We sell play figures through toy shops and want to add a small interactive robot for children from three years. It is a poseable figure with a swinging helmet, eyes that flash and a tune; the child moves it by hand.

1. Height 150 mm with helmet, within 2 mm, to match the rest of the range. Mass about 75 g with cells.
2. The head turns all round. With the arms raised clear, both legs swing forward at least 70° for sitting. Arms swing forward at least 130° from hanging, and bend at least 60° when raised. The helmet swings at least 30°.
3. It holds any pose, even a deep bow from the hips, and still does so after a year of play. It stands unaided on a table that slopes 5°.
4. One press starts the light and tune. It runs on the two AG13 cells that we stock (11.6 mm across, 5.4 mm high, 3 V together). We want at least 4 hours of play from a set, and 2 years on the shelf with the cells in.
5. Cells can be reached only with a tool, and the fastening stays on its cover.
6. Toy-standard loads: 90 N pull on a hand, a boot, the head or an ear; 110 N squeeze on an ear. Also a 30 N press on the button.
7. Indoor, dry use. Blue, white and black, in colours that handling can't wear off.
8. 200,000 a year.
9. Cost ex works at most 3 euros with cells, without packing.
10. The maker is a general toy factory with a tool room, plastics moulding of several kinds, printing, spraying and hand assembly lines. Its suppliers do die casting, pressing, turning, rubber, springs and circuit boards.

The designer's answer:

The weight on the joints comes first, because a figure that sags is a failed toy. My estimate by links is 37 g for the head with its electrics, 7 g for the helmet, 13.5 g for the torso, 6 g for each arm, 1.5 g for each leg and 6.5 g for each boot. That adds up to about 86 g, so I am already over the 75 g aim. About 70 g of it sits above the hips, with its centre some 48 mm above them. Bowed almost level, each hip must hold 0.070 × 9.81 × 48 / 2 = 16 mN m, and with the arms swung up, 12 g some 55 mm higher, 16.5 + 0.012 × 9.81 × 55 / 2 = 20 mN m. Leaning until the whole figure balances on its toes, 28 mm ahead of the ankle, asks each ankle for about 0.086 × 9.81 × 28 / 2 = 12 mN m. The arms are easy: 6 g at about 30 mm is under 2 mN m. The other load case is the 90 N pull, which every joint has to survive.

**Where the electrics go**

The torso is the obvious place for cells and speaker, and it would keep the weight low. But the eyes are in the head and the head turns all round with no stop. Two wires through the neck would be wound up until they broke. So everything electrical goes into the head, which is 53 mm wide, 59 deep and 60 high, and no wire crosses a joint. The price is a high centre of mass, about 79 mm above the table. The boots answer that with soles 42 mm long.

The rear half of the head carries a 20 mm speaker at the top, the button in the middle and the two cells side by side below. A small board behind the eyes holds two 3 mm LEDs and the voice chip, which isn't drawn. The chip drives the 64 ohm speaker directly, which saves an amplifier. At 55 mA peak and about 10 ohm inside the cells, the rail keeps 3 − 0.55 = 2.45 V on new cells, and the chip needs 2.0 V. At 1.3 V a cell the peak falls to about 45 mA and 2.6 − 0.45 = 2.15 V is left, so the peaks stop the chip at about 1.2 V a cell. There is no power switch, so the chip must sleep at 1 µA; the model still reckons with 5. Six wires end in one keyed plug. They are about 110 mm long, so that the plug can go in while the shells lie side by side, and the slack lies in one turn.

**Grip that survives wear**

The cheap joint is a hard ball squeezed between hard shells. If each moulded face varies by 0.05 mm, an interference of 0.1 mm can vanish, and the plastic creeps as well. A greased O-ring squeezed 0.3 mm still keeps 0.2 mm after the same error. So each joint gets a ring of 1.5 mm cord: thirteen rings in four bores. The squeeze is 0.35 mm at the neck, 0.4 at the ankles and 0.45 at the hips, which carry the weight. Screws are driven home on solid seats, so the sizes set the squeeze and not the operator.

The neck, shoulders and hips are balls of 8, 10 and 7.5 mm. Elbows and ankles are hinges. A ball at the ankle would let the foot roll sideways under a top-heavy figure. A hinge also lets one screw into its 4.2 mm pivot close the joint. What I give up is a flat sole when the legs are spread.

Each ball is held by a lip. At the neck the lip is a flat floor, which meets the 8 mm ball only between radii of about 3.15 and 3.5 mm. It carries 90 / (π(3.5² − 3.15²)) = 12 MPa, and a little more at the back, where the O-ring's pocket cuts into it. ABS stands that, as it yields at about 40 MPa. At the shoulder the mouth is about 8.4 mm for a 10 mm ball, which gives about 4.5 MPa beside the O-ring's groove. The hip is tighter, because the leg needs a slot 5.8 mm wide to swing forward past a 7.5 mm ball. I estimate that it lets go at 105 N or a little more, which is a thin margin.

One belly screw closes both hips. A 1 mm web in each torso half runs from hip to hip and carries the screw's pull to the sockets. Even so the halves give, and I expect only about 12% squeeze to remain on the hip rings. My estimate of the grip is 39 mN m new and 27 after creep, but 17 at the loose end of the tolerances, against the 20 needed. So a screw beside each hip must replace the belly screw, to keep the halves from giving; its room and the grip have to be worked out. The ankles come out at 36, 27 and 13.5 against 12.

**Helmet and ears**

The helmet turns on two ear caps. Each cap's 6 mm peg is cemented 5 mm deep into the cheek, so a 90 N pull puts 90 / (π × 6 × 5) = 1 MPa on the bond. A squeeze goes from the peg's end into the cheek's hub, and from there through two feet to ribs in both head shells and to the rear shell's lower screw wells. A second peg on the cap runs in a curved slot in the helmet and stops it after 36°.

**Colour, process and cost**

Sprayed colour wears off at the edges, so each colour is its own piece, coloured right through. That is why the cheeks are separate from the white head. Hollow one-piece figures are cheaper to tool, but they can't form the ribs, sockets and screw seats that these joints need. At 200,000 a year injection moulding pays for its tools. The shells are ABS with walls of 1.0 to 1.2 mm. The neck post is acetal, and the upper arms and legs are nylon, so that unlike plastics rub. The visor is smoked PC and the hands are PVC.

Moulding asks for draft and even walls. Thick limbs are cored from a hidden end. Front shells carry short screw bosses, cored down to the wall so that the face and chest don't sink, and long wells in the rear shells reach to the seam or beyond it to meet them. The cost aim decides that the same upper arm, leg and ear cap serve both sides, so 28 moulded pieces need 25 shapes. It also decides that 17 of the 18 screws are one size, 2 × 6, and that decoration is relief in the piece's own colour. The cell contacts are stamped strip, held by heat-staked pegs rather than more screws.

**Putting it together**

The face takes the eye mask, visor, board and cheeks, and the neck post is laid in. The rear shell is fitted out on its own, plugged in and closed over the face with four screws. Helmet and ear caps follow. Arms and legs are closed as units, then laid with the head into the torso front. The torso back brings the hip rings with it and takes three screws. Cells and their door go on last. In service only the door is opened; its screw is kept by a nylon washer.

**Check against the brief**

1. Height: met, just under 150 mm to the helmet's crown. Mass: missed, about 86 g. The walls are near 1 mm already, so I see no cheap way to lose 11 g: would 86 g do?
2. Movement: met. The head turns all round, the legs swing 80° forward with the arms raised, the arms 150°, the raised elbow bends 75° and the helmet swings 36°.
3. Holding a pose: missed by a loose, aged hip in a bow with the arms up, 17 mN m against 20. Such an ankle has little in hand. The hold of every joint after a year of play is to be tested. Standing on a 5° slope: to be tested; the heels lie 15 mm behind the hips, which allows about 11° if the centre of mass is over the hips.
4. Light and sound at one press, from two AG13 cells: laid out, but the chip and its circuit have still to be drawn. Play time: 130 mAh / 20 mA = 6.5 hours nominal, to be tested at that drain. That is a full discharge; the hours down to 1.2 V a cell must be worked out, and the peak current cut if they fall short of 4. Shelf: missed as drawn. At the model's 5 µA, 2 years asleep take 88 mAh and leave only about 2 hours of play, which misses the 4 hours. A chip that sleeps at 1 µA must be specified: then they take 18 mAh, and the other 112 give 5.6 hours nominal. The play test must therefore start with those 18 mAh already drawn.
5. Cells behind a tool, with a captive screw: met.
6. Pull and squeeze: to be tested, the hip first. Button press: to be tested; 30 N bends the switch board to about 150 MPa at its leg holes, which FR4 should stand: its bending strength is about 345 MPa in the weaker direction, though the holes' edges see more than the 150.
7. Colours: all moulded in, so handling can't wear them off. But the visor and eye mask are brown: may they stay so, or shall I tint them black? Dry use: met, with no seals.
8. 200,000 a year: the processes suit it.
9. Cost: not costed, so the 3 euros aren't shown; the sum has to be done before release. Shared pieces, one main screw, no paint and no amplifier serve it.

**Tired hips**

The model that follows still has its one belly screw, and that holds up its release, as do the chip and the cost; the mass and the brown only await your answer.

design.py (build123d, millimetres) builds the pieces and their assembly, and ends with product, the parts list, where each made piece names the folder of its shop programs. Its other words: bodies: what moves as one, the first standing still; joins: how the copies of a body hold; joints: a tree, each at 0 in the pose drawn; holds_by: the pair that keeps a setting, or hand, or load; flexible: thin and springy; stops: copies that meet at the end of a range; followers: pushed along until they touch; cables: drawn only; order: each copy with the way it comes from, and how far; show: about six seconds of the product at work; yearly: how many are made in a year; spec: the ratings, loads, sizes and flows of such a product; turn: leaves its place by turning; drives: what moves each axis. Part 1 of 3:

FILE: design.py
"""Poseable toy robot with a swinging helmet, flashing eyes and a sound chip. Moulded shells, hand-set friction joints."""
import math
from functools import cache, partial

from build123d import *


# ---------------------------------------------------------------- common sizes
WALL, THIN_WALL = 1.1, 1.0
DRAFT, CORE_DRAFT, WELL_DRAFT = 0.7, 0.55, 1
PLAY, SNUG = 0.15, 0.2  # a side in running fits and seams; across in sockets and at pins
# Squeezed NBR O-rings, wiped with silicone grease, give every joint its friction. Each is stretched over its seat or pinched in its pocket, and so stays there while the shells are closed
CORD, BALL_RING, PIVOT_RING, PEG_RING, SHOULDER_RING = 1.5, 2.5, 4, 6, 7.5  # the cord, and the bores
BALL_SQUEEZE, RING_SQUEEZE, RING_PINCH, GLAND_W = 0.35, 0.3, 0.3, 1.9
HIP_SQUEEZE, ANKLE_SQUEEZE = 0.45, 0.4  # these joints carry the figure's weight
RING_GAP, ANKLE_GAP = CORD - RING_SQUEEZE, CORD - ANKLE_SQUEEZE
RING_POCKET_D, GLAND_D, RING_PAD_D = BALL_RING + 2 * CORD - RING_PINCH, PEG_RING + 2 * RING_GAP, PIVOT_RING + 2 * CORD + SNUG
SCREW_D, SCREW_L, DOOR_SCREW_L = 2, 6, 8  # thread-forming screws 2 x 6 and 2 x 8
PILOT_D, CLEAR_D, BOSS_D, WELL_D = 1.6, 2.2, 4.2, 4.4
WELL_WALL, WELL_FLOOR, BOSS_FLOOR, LEAD_IN = 1.0, 1.2, 1.0, 0.3
PIN_D, PIN_L, PIN_POST_D = 1.6, 2, 3.7  # locating pins between half shells

# ---------------------------------------------------------------- axes
NECK_Z, EAR_RISE, HEAD_TILT, NECK_TILT = 93.4, 21, 5, 10
SHOULDER_X, SHOULDER_Z = 18, 69.5
ARM_DROOP, ARM_SPREAD = 15, 20  # the upper arm leaves below the level, and ends this far out from plumb
ARM_STUB, ARM_BEND_R, ARM_TO_WRIST = 3.6, 7.5, 25
ELBOW = (-1.2, 12)  # in the forearm: outward, and up from the wrist
HIP_X, HIP_Z = 14.4, 45.4
ARM_SWING = 2
LEG_L, LEG_LEAN, TOE_OUT = 24.5, 5, 3
ANKLE_Y = 2.4  # in the boot
ANKLE_Z = HIP_Z - LEG_L * math.cos(math.radians(LEG_LEAN))
HELMET_BACK, HELMET_REST = 23, 27
SHOULDER_SWING, HELMET_SWING, ELBOW_BEND, ANKLE_FORWARD, ANKLE_BACK = 150, 36, 75, 32, 52

# ---------------------------------------------------------------- head: origin on the ear axis, seam at y = 0
# Rows: z, half width, depth to the front, depth to the back, fullness in front, fullness behind
HEAD = ((-29, 3, 3, 2.5, 2.2, 2.2), (-28.7, 9.5, 10.5, 5.5, 2.5, 2.3), (-27.6, 15.5, 17.5, 10, 2.8, 2.3), (-25.5, 20, 22.5, 14.6, 2.8, 2.3),
        (-22, 23.5, 26.3, 19.5, 2.8, 2.3), (-17, 25.7, 28.6, 24.1, 2.8, 2.3), (-11, 26.6, 29.4, 27.4, 2.8, 2.3), (-4, 26.7, 29.4, 29.3, 2.8, 2.3),
        (3, 26.3, 28.4, 29.6, 2.8, 2.3), (10, 25, 26.1, 28.4, 2.8, 2.3), (16, 22.7, 22.9, 25.9, 2.8, 2.3), (21, 19.6, 19.1, 22.5, 2.7, 2.3),
        (25.5, 15.3, 14.3, 17.6, 2.6, 2.3), (28.5, 10.7, 9.5, 12.3, 2.4, 2.2), (30, 6.8, 5.8, 7.8, 2.2, 2.1), (30.8, 2.5, 2, 2.8, 2, 2))
# Outlines: u, v, and how far each corner is rounded back along its sides. Those that are symmetric give their right half.
VISOR = ((9, -3, 9), (17.7, -0.2, 2.4), (17.8, 16.6, 1.6), (14, 19.3, 9), (8.7, 21.3, 1.8), (6.3, 17.7, 1.5))
VISOR_FRAME, VISOR_SUNK, VISOR_PROUD, LENS_PROUD = 2.0, 0.7, 0.6, 0.35
CHIN = ((9.5, -31, 0.3), (9.4, -27.6, 0.5), (3.6, -26.9, 0.4), (3.3, -21.9, 0.6))
CHIN_PROUD, CHIN_BOTTOM = 0.7, -28.9
CHEEK = ((0, 20.8, 9), (-8, 19.2, 9), (-14.2, 14, 9), (-18, 7.5, 9), (-20.6, 0.5, 9), (-22, -5.5, 9), (-24.3, -11.5, 9), (-25.4, -16.6, 9), (-18.5, -21.2, 9),
         (-8, -22.8, 9), (1, -23.2, 9), (8, -21, 9), (15, -16.3, 9), (19, -8, 9), (20, 1, 9), (17.5, 10.5, 9), (9.5, 19.2, 9))
CHEEK_PLATE = ((0, 17.5, 9), (-9.5, 14, 9), (-14.5, 8.3, 9), (-17.4, 1, 9), (-19.2, -5.5, 9), (-19.5, -11, 9), (-16.6, -15.8, 9), (-10.4, -19.2, 9),
               (-3, -20.6, 9), (4, -19.6, 9), (11, -15.8, 9), (16, -8, 9), (17, 1, 9), (14.5, 9.5, 9), (8, 16, 9))
CHEEK_SCOOP = ((-5.2, 7.2, 0.2), (-9.2, 11.4, 0.3), (-13.6, 6.6, 9), (-16.3, 0, 9), (-18.3, -9.2, 0.4), (-8.6, -2.2, 0.2))
CHEEK_NOTCHES = (((2.8, -17.3, 0.3), (5.6, -16.6, 0.3), (7.4, -21.6, 0.3), (4.7, -22.4, 0.3)), ((-3.4, -18.4, 0.3), (-1.1, -18.3, 0.3), (0.1, -22.8, 0.3), (-2.2, -22.8, 0.3)))
CHEEK_DOTS = ((-10.2, 8.6), (-11.5, 6.9), (-12.6, 5.1), (-13.4, 3.2))
CHEEK_PROUD, PLATE_PROUD = 0.1, 0.7
CHEEK_FLANGE, FLANGE_T, CHEEK_SPREAD, FLANGE_X = 1.3, 1.0, 61, 15.2  # the flange ends on a cone of this half angle about the ear axis, and at this x
RAIL_X, RAIL_Z, RAIL_PLAY = 15.5, 21, 0.1  # the rails that back the cheeks' upper feet
UPPER_FOOT, LOWER_FOOT, FOOT_T = (-4, 4.5), (-13, 4.5), 1.1  # from y, to y
EAR_X, EAR_D, EAR_OUT, EAR_WEB = 27.8, 27.6, 32.2, 1.2  # the helmet's rings: inner face, diameter, outer face, web
EAR_SEAT, EAR_UNDER, EAR_HUB = EAR_X - 0.25, EAR_X + EAR_WEB + 2 * PLAY, 30.8  # x of the cheek's seat, the cap's underside and the end of the ring's hub
EAR_PEG_L, EAR_BOND, EAR_LEAD_L, EAR_LEAD = 5, 0.05, 1, 20  # the cemented length of the peg and its gap; length and angle of the O-ring's lead-in
STOP_PEG_D, STOP_PEG_R, EAR_SEAT_D = 2.8, 8, 21
PILLAR_Y, PILLAR_Z = -9, (9.5, 19.5)  # the face shell is thicker here, between visor and cheek
EAR_CAP = ((12, 30.2), (9.8, 31.5), (6.2, 32.6), (5.6, 32.6), (5.1, 32), (4.5, 32.1), (0, 33.2))  # radius, x
HELMET = ((0, 35.4), (9, 34.4), (18, 30.8), (23.5, 26.3), (27, 21), (28.6, 15.8), (29.1, 11))  # x, radius
HELMET_SPAN, HELMET_GROOVE = 122, (18.2, 30.7)
NECK_BALL_D, NECK_STEM_D, NECK_ROOT_D, NECK_D, NECK_HOLE_D, NECK_KEY = 8, 4.6, 5.3, 11, 14.5, 5
# The section of the neck's cups about the ball's centre, outside and inside; their flat floor is the lip that holds the head on
NECK_CUP, FRONT_CUP_BORE, REAR_CUP_BORE = ((5.2, -3.8, 0.6), (5, 4.8, 4.6)), ((3.8, -2.1, 0.6), (3.7, 3.6, 3.5)), ((4, -2.1, 0.6), (3.95, 3.85, 3.7))
CUP_GAP, RING_SEAT_D, RING_SEAT_BORE, CUP_RIB_LEAN = 0.15, 4.6, 2.6, 50
CROWN_SCREW, CHIN_SCREW = (12, 22.5, 0), (12, -22, 16.5)  # x, z, and how far in front of the seam the well meets its boss
CROWN_WEB_W, CROWN_WEB_LEAN = 5, 42
HEAD_SCREWS = [((side * x, z), reach) for x, z, reach in (CROWN_SCREW, CHIN_SCREW) for side in (1, -1)]

# ---------------------------------------------------------------- electrics, all in the head
EYE_X, EYE_Z, EYE_HOLE_D = 7.5, 9.2, 4.2
BOARD_W, BOARD_Z0, BOARD_Z1, BOARD_T, BOARD_Y = 28, -10, 13, 0.8, -18  # front face at BOARD_Y
BOARD_SCREWS = ((10, -6.6), (-10, -6.6))
LED_PITCH, LEAD_HOLE_D, WIRE_HOLE_D = 2.54, 0.9, 0.8
# Molex PicoBlade: upright socket 53047-0610 on the back of the sound board, and plug 51021-0600
SOCKET_Z, WAYS, WAY_PITCH, WAY_HOLE_D = -7, 6, 1.25, 0.5
SOCKET_L, SOCKET_W, SOCKET_H, SOCKET_WALL, SOCKET_FLOOR, SOCKET_OFFSET, PLUG_H = 9.25, 3.2, 4.2, 0.4, 1.2, 0.45, 4
WAY_PIN_D, WAY_PIN_TAIL, WAY_PIN_L, PLUG_GRIP, TERMINAL = 0.32, 2.3, 2, 0.04, (0.8, 1.6)
LOOP_Z, LOOP_R, LOOP_Y, LOOP_LEAD = 3, 14, -6.5, 11  # the wires' slack lies in one turn: centre, radius, where it starts and how far back it winds
MASK_T, LEDGE_W, LEDGE_T, LEDGE_X = 1.0, 1.4, 1.0, 12.5  # the eye mask, and the ledges that it lies on
GUSSET_X, GUSSET_Y = 6.5, -16.7  # backs the upper ledge against a push on the visor
CELL_D, CELL_H, CELL_POCKET_D = 11.6, 5.4, 12  # AG13 (IEC LR44)
CELL_X, CELL_Z, DOOR_R, DOOR_Y = 8.6, -10.5, 7.6, 20.5
STRIP_T, CONTACT_ROOM = 0.2, 1.95
POCKET_FLOOR = DOOR_Y - CELL_H - CONTACT_ROOM
CONTACT_W, CONTACT_ROOT, CONTACT_TAB_L, CONTACT_HOLE_D, CONTACT_HOLE_AT = 3.4, 5, 4, 1, 1.2
CONTACT_RUNS, CONTACT_BEND_R = ((-90, 9.1), (90, 0.3), (77, 5.6), (26, 0.9)), 0.4  # turn and length of base, back, leaf and tip
CONTACT_PEG_D, CONTACT_PEG_AT, PEG_HEAD_D = 1.3, 1.9, 2.3
BRIDGE_W, BRIDGE_L, BRIDGE_T, BRIDGE_HOLE_D = 6.6, 23, 0.3, 4.2
STAKE_D, STAKE_H = 5, 0.5  # the head that holds the bridge on the door
WASHER_D, WASHER_T = 4.5, 0.5  # keeps the door's screw captive
BAY_Y = DOOR_Y - STAKE_H - WASHER_T
SPEAKER_D, SPEAKER_H, SPEAKER_Y, SPEAKER_Z, SPEAKER_OHMS = 20, 4, 13, 15.5, 64
BUTTON_D, BUTTON_Z, BUTTON_FLANGE, BUTTON_PLAY, BUTTON_TRAVEL = 5.6, 3.2, 1.1, 0.4, 0.25
SWITCH_W, SWITCH_BODY_H, SWITCH_H, SWITCH_Y = 6, 3.5, 4.3, 21.6  # 6 x 6 tactile switch, standing on its board at SWITCH_Y
SWITCH_LEGS = (6.5, 4.5)
SWITCH_BOARD_W, SWITCH_BOARD_H, SWITCH_SCREW_X, SWITCH_WIRE_X = 24, 7.6, 9, 5.2

# ---------------------------------------------------------------- torso: seam at y = 0
TORSO = ((39.4, 2, 2, 2, 2, 2), (40, 6.5, 6, 5.3, 2.1, 2.1), (41.8, 10.6, 10, 8.6, 2.1, 2.1), (45, 13.4, 13, 11.2, 2.1, 2.2), (50, 16.1, 15, 12.8, 2.4, 2.4),
         (56, 17.6, 16.2, 13.6, 2.6, 2.5), (62, 18.7, 16.7, 14.2, 2.7, 2.6), (68, 18.9, 16.9, 14.4, 2.7, 2.6), (73, 18.5, 16.2, 14, 2.7, 2.6),
         (77, 17.2, 14.2, 12.6, 2.6, 2.5), (80, 14.1, 11.4, 10.2, 2.5, 2.4), (81.8, 9.5, 8, 7, 2.3, 2.2), (82.6, 3, 2.6, 2.4, 2, 2))
TORSO_TOP, COLLAR_R, CHEST_PROUD, BELT_PROUD, BOLT_PROUD = 84, 9.2, 0.45, 0.65, 1.0
CHEST = ((5.2, 59.4, 3), (10, 62.7, 9), (15, 64.1, 9), (18, 65.2, 9), (23, 66, 0), (23, 88, 0))
BELT = ((20, 36, 0), (20, 46, 0), (12.4, 49.4, 1), (10, 51.7, 2), (4, 50.4, 9))
BOLT = ((12.2, 81.2, 0.5), (11.4, 78.4, 9), (10.9, 74.7, 0.8), (6.9, 72.3, 0.9), (8.4, 62.4, 0.9), (9.5, 71.1, 0.8), (13.7, 71.7, 0.8), (13, 77.5, 9))
THROAT = ((3.4, 68.6, 9), (5.6, 73.5, 9), (6, 79, 9), (6.3, 87, 0))
THROAT_STEPS = ((0, 0.45, 1.2), (-1.7, 1.2, 1.9))  # inset, from height, to height
THROAT_RIBS = (2.0, 3.2, 4.1, 4.7, 5.2, 5.5, 5.8, 6.0, 6.1)  # lengths, from the tip up
THROAT_RIB_Z, THROAT_RIB_PITCH, THROAT_RIB_D = 72.8, 1.2, 0.9
BELLY_DISC, BELLY_DISC_D, BELLY_DOTS_Z, BELLY_DOT_PITCH = (12.6, -12.9, 57.1), 7, 55.3, 1.45
POD_X, POD_Z, POD_CUT_Z = 14.7, 45.9, 39.6
POD = ((-11.2, 0), (-10.3, 3), (-7.8, 5.9), (-4, 7.7), (0, 8.3), (3.5, 7.3), (6.3, 4.4), (7.5, 0))  # y, radius
SHOULDER_FACE, SHOULDER_BOSS_R, SHOULDER_BALL_D = 21.6, 6.3, 10
SHOULDER_SEAT = 2.2  # the socket reaches this far inboard of the ball's centre
HIP_BALL_D, HIP_SLOT, HIP_HOUSING = 7.5, 5.8, 9.6
HIP_RING_TILT = 10  # raises the O-ring's pocket clear of the leg's way
HIP_FORWARD, HIP_BACK, HIP_OUT, HIP_IN, HIP_TWIST = 80, 20, 20, 8, 90
NECK_SHELF_Z, NECK_FOOT_W = 77, 8
CHEST_SCREW_X, CHEST_REACH, BELLY_SCREW_Z, BELLY_REACH = 9.5, 8.5, 47, 6.5  # the chest's wells also stop the shoulder balls inboard
HIP_WEB_Z, HIP_WEB_R = 49.3, 0.3  # the web between the hips and the round at its root
HIP_WEB_NOTCH = (3.4, BELLY_REACH + 1.3)  # half width and depth
TORSO_SCREWS = [*(((side * CHEST_SCREW_X, SHOULDER_Z), CHEST_REACH) for side in (1, -1)), ((0, BELLY_SCREW_Z), BELLY_REACH)]

# ---------------------------------------------------------------- arm: forearm and hand have their origin at the wrist, x outward
ARM_D, ARM_COLLAR_D, ARM_COLLAR_L = 6.2, 8.6, 4.3
CORE_PIN_D, STOUT_PIN_D, SHOULDER_CORE_Z = 2.4, 3.6, 0.5  # hollow the thick parts of neck, arms and legs from a hidden end
EYE_D, EYE_W = 8.4, 4  # the elbow's eye
FOREARM = ((8.8, 1.4), (9.2, 5.5), (8.9, 10), (7.2, 15.2), (5, 20.6))  # radius, z
FOREARM_SCOOP = ((-11, 7.6, 0.5), (-6.6, 13, 3), (-3, 20, 1.2), (1, 22, 0.5), (-11, 22, 0.5))
STRAP = ((-3.3, 15.1, 1), (-2.9, 10.5, 2), (4, 10.8, 0), (12, 11, 0), (12, 15.8, 0), (3, 15.4, 0))
ARM_PAD = ((-11, 1.9, 0), (-7.4, 1.9, 0.5), (-7.4, 8.7, 0.5), (-11, 8.7, 0))
RIVET_D, ARM_RELIEF = 2.7, 0.45
WRIST_D, WRIST_WALL, WRIST_FLANGE_D, WRIST_RING_Z = PEG_RING, 1.5, 8.2, 4.2
FOREARM_PINS, TIE_W = ((6.7, 5.2), (-6.7, 5.2)), 1.6
CUFF_D, CUFF_L, FINGER_W, THUMB_W, THUMB_Y = 14.3, 5.5, 3.1, 4, -1
PALM = ((5, -5, 0.2), (6.2, -8, 1), (6.5, -11.4, 0.4), (2.4, -13.6, 0.4), (1.1, -12.7, 0.5), (-0.8, -9.5, 2), (-3.4, -7.8, 0.5), (-3.4, -5, 0.2))
FINGER = ((5.6, -11, 0.4), (5.5, -13.4, 0.8), (4.3, -16.5, 1), (2.2, -17.4, 0.6), (-1, -18.7, 0.6), (-1.8, -18.3, 0.3), (-4.8, -18.5, 0.8), (-5.2, -16.6, 0.8),
          (-1, -16.3, 2), (2, -14.8, 1.5), (2.6, -11, 0.4))
THUMB = ((-6.2, -5, 0.2), (-7.5, -9.4, 1), (-7.3, -11.6, 0.3), (-5, -11.6, 0.3), (-2.8, -8.2, 0.5), (-2.8, -5, 0.2))
THUMB_TIP = ((-6.6, -9.9, 0.6), (-8.6, -10.4, 0.6), (-8, -13.4, 0.6), (-6.8, -14.8, 0.6), (-3.8, -13.7, 0.8), (-4.9, -11, 0.6))
KNUCKLES = ((4, -11.2, 3.5), (3.1, -15.2, 2.2))  # x, z, diameter
THUMB_KNUCKLE, KNUCKLE_RIVET_D = (-5.2, -6.8, 2.4), 1.6
FINGER_CREASES, CREASE_D = ((5.25, -14.3), (1.9, -17.65)), 0.7
# The pocket that hollows cuff and palm from behind, its floor, and the notch in the cuff's end
HAND_WALL, HAND_FLOOR_Y, CUFF_NOTCH = 1.5, -4.4, (2.4, 4.2)
HAND_POCKET = ((-5, -HAND_WALL, 0.4), (5, -HAND_WALL, 0.4), (5, -4.1, 0.4), (3.4, -4.3, 0.5), (4.5, -8.8, 0.8), (0.9, -9.4, 0.8), (-1.8, -7, 1), (-1.8, -4.3, 0.5), (-5, -4.1, 0.4))

# ---------------------------------------------------------------- leg and boot: the boot's origin is on its sole, seam at x = 0
LEG_D, LEG_COLLAR_D, LEG_COLLAR_TOP = 4.7, 7.4, 8.7
WHEEL_R, WHEEL_W, WHEEL_HUB_D = 10.2, 7.4, 7
TREAD_W, TREAD_PROUD = 3.4, 0.25
BOOT_TAPER = 0.0014  # of its length, for each millimetre from the seam: the draft
BOOT = tuple((*row, BOOT_TAPER) for row in (
    (-3, 12.4, 25.9, 15.9, 4, 3.8), (0, 12.4, 26, 15.8, 4, 3.8), (3, 12.4, 26.1, 15.7, 4, 3.8), (6, 12.3, 26, 15.6, 4, 3.8), (8.7, 12.1, 25.1, 15.5, 4, 3.8),
    (11, 11.9, 23.1, 15.4, 4, 3.8), (12.6, 11.7, 20.3, 15.3, 4, 3.8), (14, 11.5, 17.2, 15.3, 4, 3.8), (15.8, 11.4, 14.1, 15.2, 4, 3.8), (18.2, 11.1, 11.4, 15.1, 4, 3.8),
    (21.2, 10.8, 10, 15, 4, 3.8), (24.4, 10.3, 8.8, 14.9, 3.8, 3.8), (27.5, 9.4, 7.1, 14.8, 3.6, 3.6), (30.5, 8.2, 5, 14.7, 3.4, 3.4)))
BOOT_SIDE = ((-32, 0, 0), (20, 0, 0), (20, 24.4, 0), (2, 24.2, 5), (-3.5, 27.7, 1.5), (-6.6, 27.7, 1.2), (-10, 25.4, 0), (-32, 25.4, 0))  # sole and top edge
DOME_R, DOME_X, BOOT_WELL_D = 11.1, 7.7, 5.4
BOOT_SCREWS = ((ANKLE_Y, ANKLE_Z), (-10.8, 5.8))  # y, z: the upper screw closes the ankle's pivot
BOOT_PINS = ((-21, 4.6), (9, 4.6))
INSTEP = ((-2.5, 18.9, 0), (4.5, 18.9, 0), (8.5, 19, 0.9), (8.2, 25.3, 1.4), (4.5, 25.5, 0), (-2.5, 25.5, 0))
VAMP = ((-18.4, 11.4, 0.6), (-16.4, 11, 0.8), (-10.2, 14, 0.8), (-12, 17.2, 0.5), (-13, 21, 0), (-18.2, 21, 0))
TOE_STEPS = ((8.2, -9.6, 4.2, 0, 0.3), (6.3, -6, 3.4, 0.3, 0.55), (4.7, -4.5, 2.4, 0.55, 0.9))  # half width, from and to up the toe, from height, to height
FAN, FAN_R, FAN_BLADES = (-7.2, 7.5), 7, 7
FAN_BLADE = ((1.2, -0.5, 0), (3.5, -0.8, 2), (5.2, 1.2, 0), (4.9, 1.7, 0), (2.8, 0.6, 2), (1.3, 0.3, 0))
FLAME = ((-3, 13.6, 0.8), (3, 12.7, 9), (10, 16.6, 0), (10.4, 16.1, 0), (6.2, 13.3, 9), (3.6, 11.7, 0.8), (6.6, 11.2, 9), (11.4, 14.7, 0), (11.8, 14.2, 0), (8, 9.9, 9),
         (2.2, 10, 1), (2.5, 8.3, 1), (6.6, 8.2, 9), (10.8, 10.9, 0), (11.2, 10.4, 0), (7.4, 6.2, 9), (1.6, 6.4, 1), (2, 4.7, 1), (5.6, 4.5, 9), (9.2, 6.1, 0), (9.5, 5.5, 0),
         (5.2, 3.2, 9), (-0.6, 2.5, 0.4), (1.4, 8.6, 9))
HEEL = ((9.2, 0.5, 0), (19, 0.5, 0), (19, 12.5, 0), (12.2, 11.6, 2), (9.8, 6, 9))
BOOT_RELIEF, HEEL_PROUD, VAMP_SUNK = 0.55, 0.9, 0.35

FRONT, BACK = -1, 1
SOLID_UP = (Align.CENTER, Align.CENTER, Align.MIN)


# ================================================================ tools for sculpted shells
def ring(z, half, front, back, n_front, n_back, taper=0.0, count=36):
    """Points round one level section: a superellipse that is widest at y = 0."""
    points = []
    for k in range(count):
        u, v = -math.sin(math.tau * (k + 0.5) / count), math.cos(math.tau * (k + 0.5) / count)
        n, depth = (n_back, back) if v > 0 else (n_front, front)
        r = (abs(u) ** n + abs(v) ** n) ** (-1 / n)
        points.append(Vector(half * r * u, depth * r * v * (1 - taper * half * r * u), z))
    return points


@cache
def skin(rows, grow=0.0):
    """The smooth body through the rows, grown outward square to its surface."""
    rings, grown = [ring(*row) for row in rows], []
    for i, points in enumerate(rings):
        below, above = rings[max(i - 1, 0)], rings[min(i + 1, len(rings) - 1)]
        normals = [(points[(k + 1) % len(points)] - points[k - 1]).cross((above[k] - p).normalized() + (p - below[k]).normalized() if 0 < i < len(rings) - 1 else above[k] - below[k]).normalized()
                   for k, p in enumerate(points)]
        if i in (0, len(rings) - 1):
            lift = sum(n.Z for n in normals) / len(normals)
            normals = [Vector(n.X, n.Y, lift) for n in normals]
        grown.append(Edge.make_spline([p + n * grow for p, n in zip(points, normals)], periodic=True, parameters=list(range(len(points) + 1))))
    return Solid.make_loft([Wire([edge]) for edge in grown])


head_skin, torso_skin, boot_skin = (partial(skin, rows) for rows in (HEAD, TORSO, BOOT))


def both(half):
    """A symmetric outline from its right half."""
    return (*half, *flipped(half))


def flipped(corners):
    return tuple((-u, v, r) for u, v, r in reversed(corners))


def outline_edges(corners, grow=0.0):
    """The edges of a closed outline with rounded corners, grown outward."""
    points = [Vector(u, v) for u, v, _ in corners]
    sides = [b - a for a, b in zip(points, points[1:] + points[:1])]
    turn = math.copysign(1, sum(p.cross(s).Z for p, s in zip(points, sides)))
    out = [Vector(s.Y, -s.X).normalized() * turn for s in sides]
    points = [p + (out[k - 1] + out[k]) * (grow / max(1 + out[k - 1].dot(out[k]), 0.5)) for k, p in enumerate(points)]
    edges = []
    for k, (_, _, r) in enumerate(corners):
        after = (k + 1) % len(points)
        back, on, end = min(r / sides[k - 1].length, 0.5), min(r / sides[k].length, 0.5), 1 - min(corners[after][2] / sides[k].length, 0.5)
        step = points[after] - points[k]
        if r:
            edges.append((points[k] + (points[k - 1] - points[k]) * back, points[k], points[k] + step * on))
        if end - on > 1e-6:
            edges.append((points[k] + step * on, points[k] + step * end))
    return edges


def wire_of(edges):
    return Wire([Edge.make_bezier(*edge) if len(edge) == 3 else Edge.make_line(*edge) for edge in edges])


def outline(corners, grow=0.0):
    return wire_of(outline_edges(corners, grow))


def depth_to(body, plane, at):
    """How far the body's surface lies in front of a point of the plane; 0 beside the body."""
    hits = body.find_intersection_points(Axis(plane.from_local_coords(at), plane.z_dir))
    return max([0, *(plane.to_local_coords(p).Z for p, _ in hits)])


def bevelled(body, corners, plane, low, high, foot=0.0, top=0.0, start=-1.0):
    """A punch through the body whose sides slope between two heights over its surface, from the outline grown by foot to that grown by top."""
    rings, under = [], None
    for level, grow in ((low - 0.15, foot), (high + 0.1, top)):
        edges = [(e[0], e[1] if len(e) == 3 else (e[0] + e[1]) / 2, e[-1]) for e in outline_edges(corners, grow)]
        depths = [depth_to(body(round(level, 2)), plane, p) for a, b, c in edges for p in (a, (a + b * 2 + c) / 4)]
        ends, middles = depths[::2], depths[1::2]
        lifts = [(ends[k], 2 * middle - (ends[k] + ends[(k + 1) % len(ends)]) / 2, ends[(k + 1) % len(ends)]) for k, middle in enumerate(middles)]
        under = [[max(d, floor + 0.2) for d, floor in zip(lift, under[k] if under else [start] * 3)] for k, lift in enumerate(lifts)]
        rings.append([[Vector(p.X, p.Y, d) for p, d in zip(edge, lift)] for edge, lift in zip(edges, under)])
    level = lambda edges, d: [[Vector(p.X, p.Y, d) for p in edge] for edge in edges]
    return plane * Solid.make_loft([wire_of(edges) for edges in (level(rings[0], start), *rings, level(rings[1], 45))], ruled=True)


def patch(body, corners, plane, start, grow=0.0):
    """The part of a body that lies round an outline."""
    us, vs, _ = zip(*corners)
    margin = 2 * max(grow, 0) + 0.7
    return body & (plane * slab((min(us) - margin, max(us) + margin), (min(vs) - margin, max(vs) + margin), (start - 0.7, 60)))


def relief(body, corners, plane, high, low=0.0, inset=0.0, start=-1.0, slope=0.75):
    """A field that stands proud of the body, with sloping edges."""
    foot = inset + (high - low + 0.25) * slope
    return within(patch(body(high), corners, plane, start, foot), bevelled(body, corners, plane, low, high, foot, inset, start))


def octagon(at, r):
    """Corners that round to a circle."""
    return tuple((at[0] + r / math.cos(math.pi / 8) * math.cos(k * math.pi / 4), at[1] + r / math.cos(math.pi / 8) * math.sin(k * math.pi / 4), r) for k in range(8))


def prism(corners, plane, start, end, grow=0.0, draft=0.0):
    """An outline drawn from start to end along the plane's normal; with draft it narrows toward the end."""
    near = plane.offset(start) * outline(corners, grow)
    if not draft:
        return Solid.extrude(Face(near), plane.z_dir * (end - start))
    return Solid.make_loft([near, plane.offset(end) * outline(corners, grow - abs(end - start) * math.tan(math.radians(draft)))], ruled=True)


def post(plane, at, d, start, end, draft=0.0):
    """A round post or hole, d across at start; with draft it narrows toward the end."""
    base, length = Plane(plane.offset(start).from_local_coords(at), z_dir=plane.z_dir * (end - start)), abs(end - start)
    if not draft:
        return Solid.make_cylinder(d / 2, length, base)
    return Solid.make_cone(d / 2, d / 2 - length * math.tan(math.radians(draft)), length, base)


def ball(at, d, poles=(0, 1, 0)):
    return Plane(at, z_dir=poles) * Solid.make_sphere(d / 2)


def slab(x=(-90, 90), y=(-90, 90), z=(-90, 190)):
    """The room between limits."""
    (x0, x1), (y0, y1), (z0, z1) = sorted(x), sorted(y), sorted(z)
    return Solid.make_box(x1 - x0, y1 - y0, z1 - z0, Plane((x0, y0, z0)))


def rectangle(u0, u1, v0, v1, r=0.3):
    return (u0, v0, r), (u1, v0, r), (u1, v1, r), (u0, v1, r)


def within(body, *tools):
    """What each tool has in common with the body."""
    return [solid for tool in tools for solid in (body & tool).solids()]


def boss(plane, at, start, end, limit):
    """A screw boss that grows from its tip at start into the wall."""
    return within(limit, post(plane, at, BOSS_D, start, end, -DRAFT))


def pilot(plane, at, start, way, depth):
    """The pilot hole of a thread-forming screw, with its lead-in."""
    return post(plane, at, PILOT_D + 0.05, start, start + way * depth, CORE_DRAFT) + post(plane, at, SCREW_D, start, start + way * LEAD_IN, 45)


def cored(plane, at, start, floor):
    """A pilot hole that runs down to the wall, so that no solid rod sinks the skin."""
    return within(floor, pilot(plane, at, start, 1, 18))


def pivot(plane, at, tip, root):
    """The boss that an elbow or ankle turns on. Its tip, chamfered for the O-ring, seats on the other shell: the screw is driven home, and the squeeze is set by the sizes."""
    return post(plane, at, BOSS_D, tip + LEAD_IN, root, -CORE_DRAFT) + post(plane, at, BOSS_D, tip + LEAD_IN, tip, 35)


def well(plane, at, floor, end, grow=0.0, d=WELL_D):
    """The well that a screw's head lies in; grown, it is the wall round it."""
    return post(plane, at, d + 2 * grow, floor - math.copysign(grow * WELL_FLOOR / WELL_WALL, end - floor), end, -WELL_DRAFT)


def well_rim(at, reach):
    """The rim on a rear shell's screw well that leads in and locates the boss of the front shell."""
    return post(FACING, at, WELL_D + 1.94, reach - 0.3, reach + 1, 1.2) - post(FACING, at, BOSS_D + PLAY / 2, reach - 0.4, reach + 2, -8)


def ring_rise(ball_d, squeeze=BALL_SQUEEZE):
    """From a ball's centre to the middle plane of the O-ring that presses on it."""
    return math.sqrt((ball_d / 2 + CORD / 2 - squeeze) ** 2 - (BALL_RING / 2 + CORD / 2) ** 2)


def ring_floor(ball_d):
    return ring_rise(ball_d) + CORD / 2


def mirrored(part):
    with BuildPart() as other:
        add(part)
        mirror(about=Plane.YZ, mode=Mode.REPLACE)
    return other.part


FACING = Plane.XZ  # u is x, v is z, depth is toward the front
SIDEWAYS = Plane.YZ  # u is y, v is z, depth is x


# ================================================================ head
def cheek_windows():
    return [prism(CHEEK, SIDEWAYS, side * 12, side * 60) for side in (1, -1)]


def neck_hole():
    return post(Plane.XY, (0, 0), NECK_HOLE_D, -26.4, -60)


def neck_cup(side):
    """A flat-bottomed tube from the wall, whose hollowed end is half of the neck's socket, with a keel down to the shell's floor."""
    section, end = FACING.shift_origin((0, 0, -EAR_RISE)), -side * 32
    with BuildPart() as cup:
        keel = prism(rectangle(-THIN_WALL / 2, THIN_WALL / 2, -11, NECK_CUP[0][1] + 0.6), section, -side * (NECK_HOLE_D / 2 + 0.5), end, draft=-CORE_DRAFT)
        add(within(head_skin(-WALL / 2), prism(both(NECK_CUP), section, -side * CUP_GAP, end, draft=-CORE_DRAFT) + keel))
        bore = prism(both(FRONT_CUP_BORE if side == FRONT else REAR_CUP_BORE), section, 0, end, draft=CORE_DRAFT)
        if side == BACK:
            # A thin tube in the bore seats the O-ring all round, and its two ribs pinch the ring against the floor. Two webs tie the cup to the lower screw wells
            rib = prism(rectangle(-THIN_WALL / 2, THIN_WALL / 2, 0, 6), section, 1, end - 1, draft=-CORE_DRAFT)
            bore -= [post(section, (0, 0), RING_SEAT_D, -2, end - 1, -CORE_DRAFT), *(rib.rotate(Axis(section.origin, section.z_dir), hand * CUP_RIB_LEAN) for hand in (1, -1))]
            bore += post(section, (0, 0), RING_SEAT_BORE, 0, end, CORE_DRAFT)
            x, z, _ = CHIN_SCREW
            add(within(head_skin(-WALL / 2), *[prism(rectangle(hand * (NECK_CUP[0][0] - 0.8), hand * x, z - THIN_WALL / 2, z + THIN_WALL / 2), FACING, -0.5, end, draft=-CORE_DRAFT) for hand in (1, -1)]))
        add(within(head_skin(-WALL - 0.1), bore), mode=Mode.SUBTRACT)
        add(ball((0, SNUG / 2, -EAR_RISE), NECK_BALL_D + SNUG), mode=Mode.SUBTRACT)
        add(post(Plane.XY, (0, 0), NECK_STEM_D + 0.3, -EAR_RISE, -EAR_RISE - 6, -15), mode=Mode.SUBTRACT)
        if side == BACK:
            add(post(section, (0, 0), RING_POCKET_D, -ring_floor(NECK_BALL_D), 0, -CORE_DRAFT), mode=Mode.SUBTRACT)
    return cup.part


def cheek_rails(side):
    """Ribs from the upper screws outward. The cheeks' upper feet stand on their edges, and the lower feet on the lower screw wells."""
    rails = [rectangle(hand * (CROWN_SCREW[0] + 0.6), hand * RAIL_X, RAIL_Z - WALL / 2, RAIL_Z + WALL / 2, 0.2) for hand in (1, -1)]
    return [prism(rail, FACING, 0, -side * 25, draft=-CORE_DRAFT) for rail in rails]


def make_face_shell():
    with BuildPart() as shell:
        add(head_skin(0) & slab(y=(-90, 3)))
        add(within(prism(rectangle(-20, 20, CHIN_BOTTOM, 0), FACING, -2, 40, draft=DRAFT), *relief(head_skin, both(CHIN), FACING, CHIN_PROUD)))
        add(head_skin(-WALL), mode=Mode.SUBTRACT)
        add(slab(y=(0, 90)), mode=Mode.SUBTRACT)
        window = prism(both(VISOR), FACING, 5, 40, PLAY)
        pillars = [slab((side * (LEDGE_X + 3), side * 40), (-40, PILLAR_Y), PILLAR_Z) - window for side in (1, -1)]
        add([pillar - head_skin(-WALL - PLAY - FLANGE_T) for pillar in within(head_skin(-WALL + 0.2), *pillars)])
        # Window for the visor and the eye mask, with a ledge above and below
        seat = -VISOR_SUNK - MASK_T - 0.05
        add((head_skin(-WALL + 0.3) & (prism(both(VISOR), FACING, 12, 40, PLAY + LEDGE_T, -1.5) & slab(x=(-LEDGE_X, LEDGE_X)))) - head_skin(seat - LEDGE_T))
        add(within(head_skin(-WALL + 0.3), slab((-GUSSET_X, GUSSET_X), (-40, GUSSET_Y), (VISOR[-1][1] + 0.9, 30))))
        add(window - head_skin(seat), mode=Mode.SUBTRACT)
        add(prism(both(VISOR), FACING, 4, 41, -LEDGE_W), mode=Mode.SUBTRACT)
        add([*cheek_windows(), neck_hole()], mode=Mode.SUBTRACT)
        add(neck_cup(FRONT))
        add(within(head_skin(-WALL / 3), *cheek_rails(FRONT)))
        screws = [*HEAD_SCREWS, *((at, -BOARD_Y) for at in BOARD_SCREWS)]
        add([solid for at, tip in screws for solid in boss(FACING, at, tip, 32, head_skin(-WALL / 2))])
        add([solid for at, tip in screws for solid in cored(FACING, at, tip, head_skin(-BOSS_FLOOR))], mode=Mode.SUBTRACT)
    return shell.part


def door_room(grow=0.0, draft=DRAFT):
    """The recess for the cell door; grown, it is the wall round it."""
    with BuildPart() as room:
        with BuildSketch(FACING.offset(-BAY_Y + grow)):
            with Locations((0, CELL_Z)):
                SlotCenterToCenter(2 * CELL_X, 2 * (DOOR_R + grow))
        extrude(amount=-14, taper=-draft)
    return room.part


def cell_pockets(grow=0.0):
    return [post(FACING, (side * CELL_X, CELL_Z), CELL_POCKET_D + 2 * grow, -POCKET_FLOOR + grow, -DOOR_Y, -1.5) for side in (1, -1)]


def head_wells(grow=0.0):
    return [well(FACING, at, reach - WELL_FLOOR, -34, grow) for at, reach in HEAD_SCREWS]


def make_rear_shell(staked=True):
    limit, speaker = head_skin(-WALL / 3), (0, SPEAKER_Z)
    with BuildPart() as shell:
        add(head_skin(0) & slab(y=(0, 90)))
        add(head_skin(-WALL), mode=Mode.SUBTRACT)
        add([*cheek_windows(), neck_hole()], mode=Mode.SUBTRACT)
        add(neck_cup(BACK))
        add(within(head_skin(-WALL / 2), *cheek_rails(BACK)))
        # The crown's wells lie close to the wall, and are joined to it fully
        x, z, _ = CROWN_SCREW
        web = prism(rectangle(-CROWN_WEB_W / 2, CROWN_WEB_W / 2, 0, 6, 0), FACING, 0, -20, draft=-CORE_DRAFT)
        add(within(head_skin(-WALL * 2 / 3), *[Pos(side * x, 0, z) * Rot(0, side * CROWN_WEB_LEAN, 0) * web for side in (1, -1)]))
        # Ring rib with a ledge for the speaker, open below for the switch board
        rib = post(FACING, speaker, SPEAKER_D + 2.4, -SPEAKER_Y + 2, -34, -WELL_DRAFT) - post(FACING, speaker, SPEAKER_D + 2 * PLAY, -SPEAKER_Y, -SPEAKER_Y + 3, -1.5)
        rib -= post(FACING, speaker, SPEAKER_D - 1.1, -SPEAKER_Y + 1, -35, WELL_DRAFT)
        add(within(limit, rib - prism(rectangle(-20, 20, -9, BUTTON_Z + SWITCH_BOARD_H / 2 + 0.9), FACING, 0, -36, draft=DRAFT)))
        # Cell bay, screw wells, and the bosses of the door and the switch board
        switch_screws = [(side * SWITCH_SCREW_X, BUTTON_Z) for side in (1, -1)]
        add(within(limit, door_room(WELL_WALL), *head_wells(WELL_WALL), post(FACING, (0, BUTTON_Z), BUTTON_D + 3.4, -SWITCH_Y - SWITCH_H - BUTTON_FLANGE - BUTTON_PLAY, -34)))
        add([*cell_pockets(WELL_WALL), post(FACING, (0, CELL_Z), BOSS_D, -POCKET_FLOOR + WELL_WALL, -BAY_Y, -DRAFT)])
        add([solid for at in switch_screws for solid in boss(FACING, at, -SWITCH_Y, -34, limit)])
        add([door_room(), *head_wells()], mode=Mode.SUBTRACT)
        add(cell_pockets(), mode=Mode.SUBTRACT)
        add([pilot(FACING, (0, CELL_Z), -BAY_Y, 1, 6.3), *(pilot(FACING, at, -SWITCH_Y, -1, 5.6) for at in switch_screws)], mode=Mode.SUBTRACT)
        add([post(FACING, at, CLEAR_D, reach + 1, reach - WELL_FLOOR - 1) for at, reach in HEAD_SCREWS], mode=Mode.SUBTRACT)
        rail_ways = [prism(rectangle(side * x, side * 20, z - 5, RAIL_Z + WALL / 2 + PLAY, 0), FACING, 0, 2, draft=-2) for side in (1, -1)]
        add([well_rim(*screw) - rail_ways for screw in HEAD_SCREWS])
        # Pegs that are staked over the contacts, and slots for the contacts' tabs
        strip = POCKET_FLOOR + STRIP_T
        for at in ((side * CELL_X, CELL_Z + CONTACT_ROOT - CONTACT_PEG_AT) for side in (1, -1)):
            head = post(FACING, at, PEG_HEAD_D, -strip, -strip - STAKE_H) if staked else post(FACING, at, CONTACT_PEG_D, -strip, -strip - STAKE_H * (PEG_HEAD_D / CONTACT_PEG_D) ** 2)
            add(post(FACING, at, CONTACT_PEG_D, -POCKET_FLOOR + 0.5, -strip) + head)
        with BuildSketch(FACING.offset(-POCKET_FLOOR - 0.1)):
            with Locations(*[(side * CELL_X, CELL_Z + CONTACT_ROOT) for side in (1, -1)]):
                Rectangle(CONTACT_W + 2 * PLAY, 1)
        extrude(amount=3, mode=Mode.SUBTRACT)
        # Button hole and speaker grille
        with BuildSketch(FACING.offset(-SPEAKER_Y)):
            with Locations((0, BUTTON_Z)):
                Circle(BUTTON_D / 2 + SNUG)
            with Locations(speaker):
                Circle(0.9)
                with PolarLocations(3.4, 6):
                    Circle(0.9)
                with PolarLocations(6.6, 12):
                    Circle(0.9)
        extrude(amount=-20, mode=Mode.SUBTRACT)
    return shell.part


def make_visor():
    with BuildPart() as visor:
        add(within(head_skin(VISOR_PROUD), prism(both(VISOR), FACING, 5, 40)))
        add(head_skin(-VISOR_SUNK + 0.05), mode=Mode.SUBTRACT)
        add(bevelled(head_skin, both(VISOR), FACING, LENS_PROUD, VISOR_PROUD, -VISOR_FRAME - 0.35, -VISOR_FRAME, 4) - head_skin(LENS_PROUD), mode=Mode.SUBTRACT)
    return visor.part


def make_eye_mask():
    """A dark plate that lies in the rebate under the visor. Its two light tubes reach back to the board."""
    eyes = [(side * EYE_X, EYE_Z) for side in (1, -1)]
    with BuildPart() as mask:
        add(within(head_skin(-VISOR_SUNK), prism(both(VISOR), FACING, 5, 40)))
        add(head_skin(-VISOR_SUNK - MASK_T), mode=Mode.SUBTRACT)
        add(within(head_skin(-VISOR_SUNK - MASK_T / 2), *[post(FACING, at, EYE_HOLE_D + 1.9, -BOARD_Y + PLAY, 30, -DRAFT) for at in eyes]))
        add([post(FACING, at, EYE_HOLE_D, -BOARD_Y - 1, 30, DRAFT) for at in eyes], mode=Mode.SUBTRACT)
    return mask.part


def cheek_cone():
    return post(SIDEWAYS, (0, 0), 4, 1, 50, -CHEEK_SPREAD) & slab(x=(FLANGE_X, 90))


def ear_pocket(grow=0.0):
    """Hollows the helmet's seat from inside, except for a rib round the stop peg."""
    top, rib = EAR_SEAT - WALL + grow, STOP_PEG_D / 2 + 1.2 - grow
    return post(SIDEWAYS, (0, 0), EAR_SEAT_D - 2 * (WALL - grow), top, 20, -5) - prism(rectangle(-rib, rib, 0, 20), SIDEWAYS, 19, top + 1, draft=-DRAFT)

@cache
def make_left_cheek():
    with BuildPart() as cheek:
        add(within(head_skin(CHEEK_PROUD), prism(CHEEK, SIDEWAYS, 10, 40, -PLAY)))
        hollows = [bevelled(head_skin, cut, SIDEWAYS, CHEEK_PROUD, PLATE_PROUD, -0.3, 0.15, 15) for cut in (CHEEK_SCOOP, *CHEEK_NOTCHES)]
        add(within(patch(head_skin(PLATE_PROUD), CHEEK_PLATE, SIDEWAYS, 16), bevelled(head_skin, CHEEK_PLATE, SIDEWAYS, CHEEK_PROUD, PLATE_PROUD, 0.5, 0, 16) - hollows))
        add([ball((depth_to(head_skin(CHEEK_PROUD), SIDEWAYS, at) - 0.3, *at), 1.4) for at in CHEEK_DOTS])
        # The flange lies behind the edge of the head shells
        add(within(head_skin(-WALL - PLAY), prism(CHEEK, SIDEWAYS, 9, 40, CHEEK_FLANGE) - slab(y=(-40, PILLAR_Y + 0.3), z=(PILLAR_Z[0] - 0.3, PILLAR_Z[1] + 0.3))))
        add(head_skin(-WALL - PLAY - FLANGE_T), mode=Mode.SUBTRACT)
        add(within(head_skin(CHEEK_PROUD - THIN_WALL), prism(CHEEK, SIDEWAYS, 8, 40, -PLAY - WALL)), mode=Mode.SUBTRACT)
        # Two feet straddle the seam and stand on the shells' rails and wells: with the flange, they trap the cheek both ways
        feet = [prism(rectangle(*span, z - FOOT_T / 2, z + FOOT_T / 2, 0.2), SIDEWAYS, FLANGE_X - 1, 30, draft=-CORE_DRAFT) for span, z in ((UPPER_FOOT, RAIL_Z - 0.4), (LOWER_FOOT, CHIN_SCREW[1]))]
        backing = [slab((0, RAIL_X + RAIL_PLAY + 0.04), (-8, 8), (RAIL_Z - 3, 30)), *head_wells(WELL_WALL + RAIL_PLAY)]
        add([foot - backing for foot in within(head_skin(-WALL - PLAY - FLANGE_T / 2), *feet)])
        add(cheek_cone(), mode=Mode.INTERSECT)
        # Seat of the helmet's ring, and hub for the ear cap
        add(post(SIDEWAYS, (0, 0), EAR_SEAT_D, EAR_SEAT, 20, -5) - head_skin(-WALL / 2))
        add(ear_pocket(), mode=Mode.SUBTRACT)
        floor = EAR_SEAT - EAR_PEG_L
        add(post(SIDEWAYS, (0, 0), PEG_RING + 2.2, floor - WALL, EAR_SEAT - 0.5, -DRAFT))
        add(post(SIDEWAYS, (0, 0), PEG_RING + 2 * EAR_BOND, EAR_UNDER, floor, CORE_DRAFT), mode=Mode.SUBTRACT)
        add([post(SIDEWAYS, at, STOP_PEG_D + SNUG, 15, 30) for at in ((0, 0), (0, STOP_PEG_R))], mode=Mode.SUBTRACT)
    return cheek.part


def make_right_cheek():
    return mirrored(make_left_cheek())


def helmet_body(grow=0.0, span=360.0):
    """The helmet's solid of revolution about the ear axis, with its middle upward."""
    curve = Edge.make_spline([Vector(x, r) for x, r in (*((-x, r) for x, r in reversed(HELMET[1:])), *HELMET)])
    points = [curve @ (k / 16) + Vector(0, 0, 1).cross(curve % (k / 16)) * grow for k in range(17)]
    with BuildPart() as body:
        with BuildSketch(Plane.XY.rotated((90 - span / 2, 0, 0))):
            with BuildLine():
                Spline(*points)
                Polyline(points[-1], (points[-1].X, 6), (points[0].X, 6), points[0])
            make_face()
        revolve(axis=Axis.X, revolution_arc=span)
    return body.part


def ring_face(side):
    """The inner face of an ear ring, which leans for draft. Its normal points outward."""
    return Plane((side * EAR_X, 0, 0), x_dir=(0, 1, 0), z_dir=(side, 0, math.tan(math.radians(0.6))))


def make_helmet():
    lip, r = 3, EAR_D / 2
    with BuildPart() as helmet:
        add(helmet_body(0, HELMET_SPAN))
        add(Rot((HELMET_SPAN - lip) / 2, 0, 0) * helmet_body(0.35, lip) & slab(x=(-27, 27)))
        with BuildSketch(Plane.XZ):
            with Locations(HELMET_GROOVE, (-HELMET_GROOVE[0], HELMET_GROOVE[1])):
                with Locations((0, 0.7)):
                    Circle(0.95)
        revolve(axis=Axis.X, mode=Mode.SUBTRACT)
        with BuildPart(mode=Mode.SUBTRACT):
            add(helmet_body(-THIN_WALL))
            for side in (1, -1):
                split(bisect_by=ring_face(side), keep=Keep.BOTTOM)
            add(post(SIDEWAYS, (0, 0), EAR_D - 1, -40, 40))
        with BuildPart() as ear:
            with BuildSketch(Plane.XZ) as section:
                bore, flare = GLAND_D / 2, EAR_LEAD_L * math.tan(math.radians(EAR_LEAD))  # the mouth is wider than the free O-ring
                Polygon((EAR_X - 1, bore), (EAR_HUB - EAR_LEAD_L, bore), (EAR_HUB, bore + flare), (EAR_HUB, bore + 1.1), (EAR_X + EAR_WEB, bore + 1.2), (EAR_X + EAR_WEB, r - 1.5),
                        (EAR_OUT, r - 1.4), (EAR_OUT, r - 0.15), (EAR_X - 1, r), align=None)
                fillet(section.vertices().group_by(Axis.X)[-1], 0.55)
            revolve(axis=Axis.X)
            split(bisect_by=ring_face(1))
            # The ear cap's second peg runs in this slot, whose ends stop the helmet
            with BuildSketch(SIDEWAYS):
                rest, slack = 90 + HELMET_REST - HEAD_TILT, math.degrees((PLAY - 0.03) / STOP_PEG_R)
                SlotArc(Edge.make_circle(STOP_PEG_R, start_angle=rest - HELMET_SWING + slack, end_angle=rest - slack), STOP_PEG_D + 2 * PLAY)
            extrude(amount=40, mode=Mode.SUBTRACT)
            mirror(about=Plane.YZ)
    return helmet.part


def make_ear_cap():
    """Its axis is z, measured like x in the head. The helmet turns on its journal and O-ring. Its peg is cemented into the cheek's hub for good, and stops on the hub's floor."""
    peg, journal, tip = PEG_RING / 2, GLAND_D / 2 - PLAY, EAR_SEAT - EAR_PEG_L
    end = peg - (EAR_UNDER - tip) * math.tan(math.radians(CORE_DRAFT))
    with BuildPart() as cap:
        with BuildSketch(Plane.XZ):
            with BuildLine():
                ThreePointArc(*EAR_CAP[:3])
                Polyline(*EAR_CAP[2:6])
                TangentArc(EAR_CAP[6], EAR_CAP[5], tangent=(1, 0))
                Polyline(EAR_CAP[-1], (0, 31.9), (1.7, 31.5), (1.85, tip), (end - LEAD_IN, tip), (end, tip + 2 * LEAD_IN), (peg, EAR_UNDER), (journal, EAR_UNDER), (journal, 31),
                         (6.4, 31.4), (9.2, 30.6), (10.8, EAR_UNDER), (EAR_CAP[0][0], EAR_UNDER), EAR_CAP[0])
            make_face()
        revolve(axis=Axis.Z)
        add(post(Plane.XY, (0, STOP_PEG_R), STOP_PEG_D, 31.3, EAR_SEAT - 2, CORE_DRAFT))
    return cap.part


def neck_core():
    return post(Plane.XY, (0, 0), CORE_PIN_D + 0.2, NECK_SHELF_Z - NECK_Z - 4.2, 1.6, CORE_DRAFT)


def make_neck_post():
    """Origin at the ball's centre. The square shank is keyed in the torso's top wall and shelf. Only the collar shows."""
    top, foot = TORSO_TOP + 0.1 - NECK_Z, NECK_SHELF_Z - WALL - 0.4 - NECK_Z
    with BuildPart() as neck:
        add(ball((0, 0, 0), NECK_BALL_D))
        with BuildSketch(Plane.XZ):
            Polygon((0, -2), (NECK_STEM_D / 2, -2), (NECK_ROOT_D / 2, top + 3), (NECK_D / 2, top + 1.6), (NECK_D / 2, top), (0, top - 0.1), align=None)
        revolve(axis=Axis.Z)
        with Locations((0, 0, foot - 0.5)):
            Box(NECK_KEY, NECK_KEY, top - foot + 1, align=SOLID_UP)
        with Locations((0, 0, foot - 1.4)):
            Box(NECK_FOOT_W, NECK_KEY, 1.4, align=SOLID_UP)
        add(neck_core(), mode=Mode.SUBTRACT)
    return neck.part


def make_cell_door(staked=True):
    """The spigot of its screw boss is staked over the bridge, and its two pads back the bridge."""
    middle, floor = (0, CELL_Z), DOOR_Y + BRIDGE_T + WELL_FLOOR
    with BuildPart() as door:
        add(within(head_skin(0), door_room(-PLAY) & slab(y=(BAY_Y + PLAY, 90))))
        add(within(head_skin(-WALL), door_room(-PLAY - 1.2, -DRAFT).moved(Pos(0, -3, 0))), mode=Mode.SUBTRACT)
        add(within(head_skin(-WALL / 2), well(FACING, middle, -floor, -34, WELL_WALL), *[post(FACING, (side * CELL_X, CELL_Z), 2.6, -DOOR_Y - BRIDGE_T, -34, -DRAFT) for side in (1, -1)]))
        spigot = BRIDGE_HOLE_D - 0.1
        add(post(FACING, middle, spigot, -DOOR_Y, -floor))
        add(post(FACING, middle, STAKE_D, -DOOR_Y, -DOOR_Y + STAKE_H) if staked else post(FACING, middle, spigot, -DOOR_Y, -DOOR_Y + STAKE_H * (STAKE_D ** 2 - CLEAR_D ** 2) / (spigot ** 2 - CLEAR_D ** 2)))
        add([well(FACING, middle, -floor, -34), post(FACING, middle, CLEAR_D, 0, -34)], mode=Mode.SUBTRACT)
    return door.part


def make_button():
    """Its axis is z, from the tip of the switch outward."""
    with BuildPart() as button:
        Cylinder(BUTTON_D / 2 + 1, BUTTON_FLANGE, align=SOLID_UP)
        Cone(BUTTON_D / 2, BUTTON_D / 2 - 0.1, 4.7, align=SOLID_UP)
        fillet(button.edges().group_by(Axis.Z)[-1], 0.8)
        with PolarLocations(1.15, 2):
            Cylinder(0.65, 3.3, align=SOLID_UP, mode=Mode.SUBTRACT)
    return button.part


# ================================================================ torso
def pods(grow=0.0):
    with BuildPart() as pod:
        with BuildSketch(Plane.XY):
            with BuildLine():
                sy, sr = 1 + grow / 9, 1 + grow / 8.3
                side = Spline(*[(r * sr, y * sy) for y, r in POD], tangents=((1, 0), (-1, 0)))
                Line(side @ 1, side @ 0)
            make_face()
        revolve(axis=Axis.Y)
    return [Pos(side * POD_X, 0, POD_Z) * Rot(0, 90 + side * 60, 0) * pod.part for side in (1, -1)]


def collar(grow=0.0):
    with BuildPart() as body:
        with BuildSketch(Plane.XZ) as section:
            r, top = COLLAR_R + grow, TORSO_TOP + grow
            Polygon((0, 79), (r + 1.8, 79), (r, top - 0.2), (0, top), align=None)
            fillet(section.vertices().sort_by(Axis.Y)[-2], 0.6)
        revolve(axis=Axis.Z)
    return body.part


def hip_slot(x, width, side, length, draft):
    """An arch round the hip, open downward."""
    with BuildPart() as slot:
        with BuildSketch(FACING):
            with Locations((x, HIP_Z - 12)):
                SlotCenterToCenter(24, width, rotation=90)
        extrude(amount=-side * length, taper=draft)
    return slot.part


def torso_openings(side):
    """The ways out for the neck, arms and legs."""
    key = (NECK_KEY + PLAY) / 2
    ways = [slab((-key, key), (-key, key), (NECK_SHELF_Z - 3, 110))]
    for hand in (1, -1):
        ways.append(post(SIDEWAYS, (0, SHOULDER_Z), ARM_D - 0.3, hand * SHOULDER_X, hand * (SHOULDER_FACE + 3), -23))
        ways.append(post(Plane((hand * HIP_X, 0, HIP_Z), z_dir=(hand * 0.11, 0.11, -1)), (0, 0), LEG_D + 0.4, 0, 14, -15))
        if side == FRONT:
            ways.append(hip_slot(hand * HIP_X, HIP_SLOT, side, 20, CORE_DRAFT))
    return ways


def torso_wells(grow=0.0):
    return [well(FACING, at, reach - WELL_FLOOR, -20, grow) for at, reach in TORSO_SCREWS]


def hip_web(side):
    """A level web from hip to hip. In front it is notched for the back's screw well."""
    web = prism(rectangle(-HIP_X, HIP_X, HIP_WEB_Z - THIN_WALL / 2, HIP_WEB_Z + THIN_WALL / 2, 0), FACING, 0, -side * 25, draft=-CORE_DRAFT)
    if side == FRONT:
        w, floor = HIP_WEB_NOTCH
        web -= prism(((-w, -floor, 0.6), (w, -floor, 0.6), (w + 0.3, 1, 0), (-w - 0.3, 1, 0)), Plane.XY, HIP_WEB_Z - 2, HIP_WEB_Z + 2)
    return web


def hip_web_roots(shell):
    """The long edges along which that web meets the wall."""
    level = [edge for edge in shell.edges() if all(abs((edge @ t).Z - HIP_WEB_Z) < 0.7 * THIN_WALL for t in (0, 0.5, 1))]
    return [edge for edge in level if abs((edge @ 0.5).Y) > BELLY_REACH and edge.length > 2 * HIP_WEB_NOTCH[0]]


def hip_ring_at(hand):
    """The middle plane of a hip's O-ring, whose z points away from the ball."""
    return Pos(hand * HIP_X, 0, HIP_Z) * Rot(HIP_RING_TILT - 90, 0, 0) * Pos(0, 0, ring_rise(HIP_BALL_D, HIP_SQUEEZE))
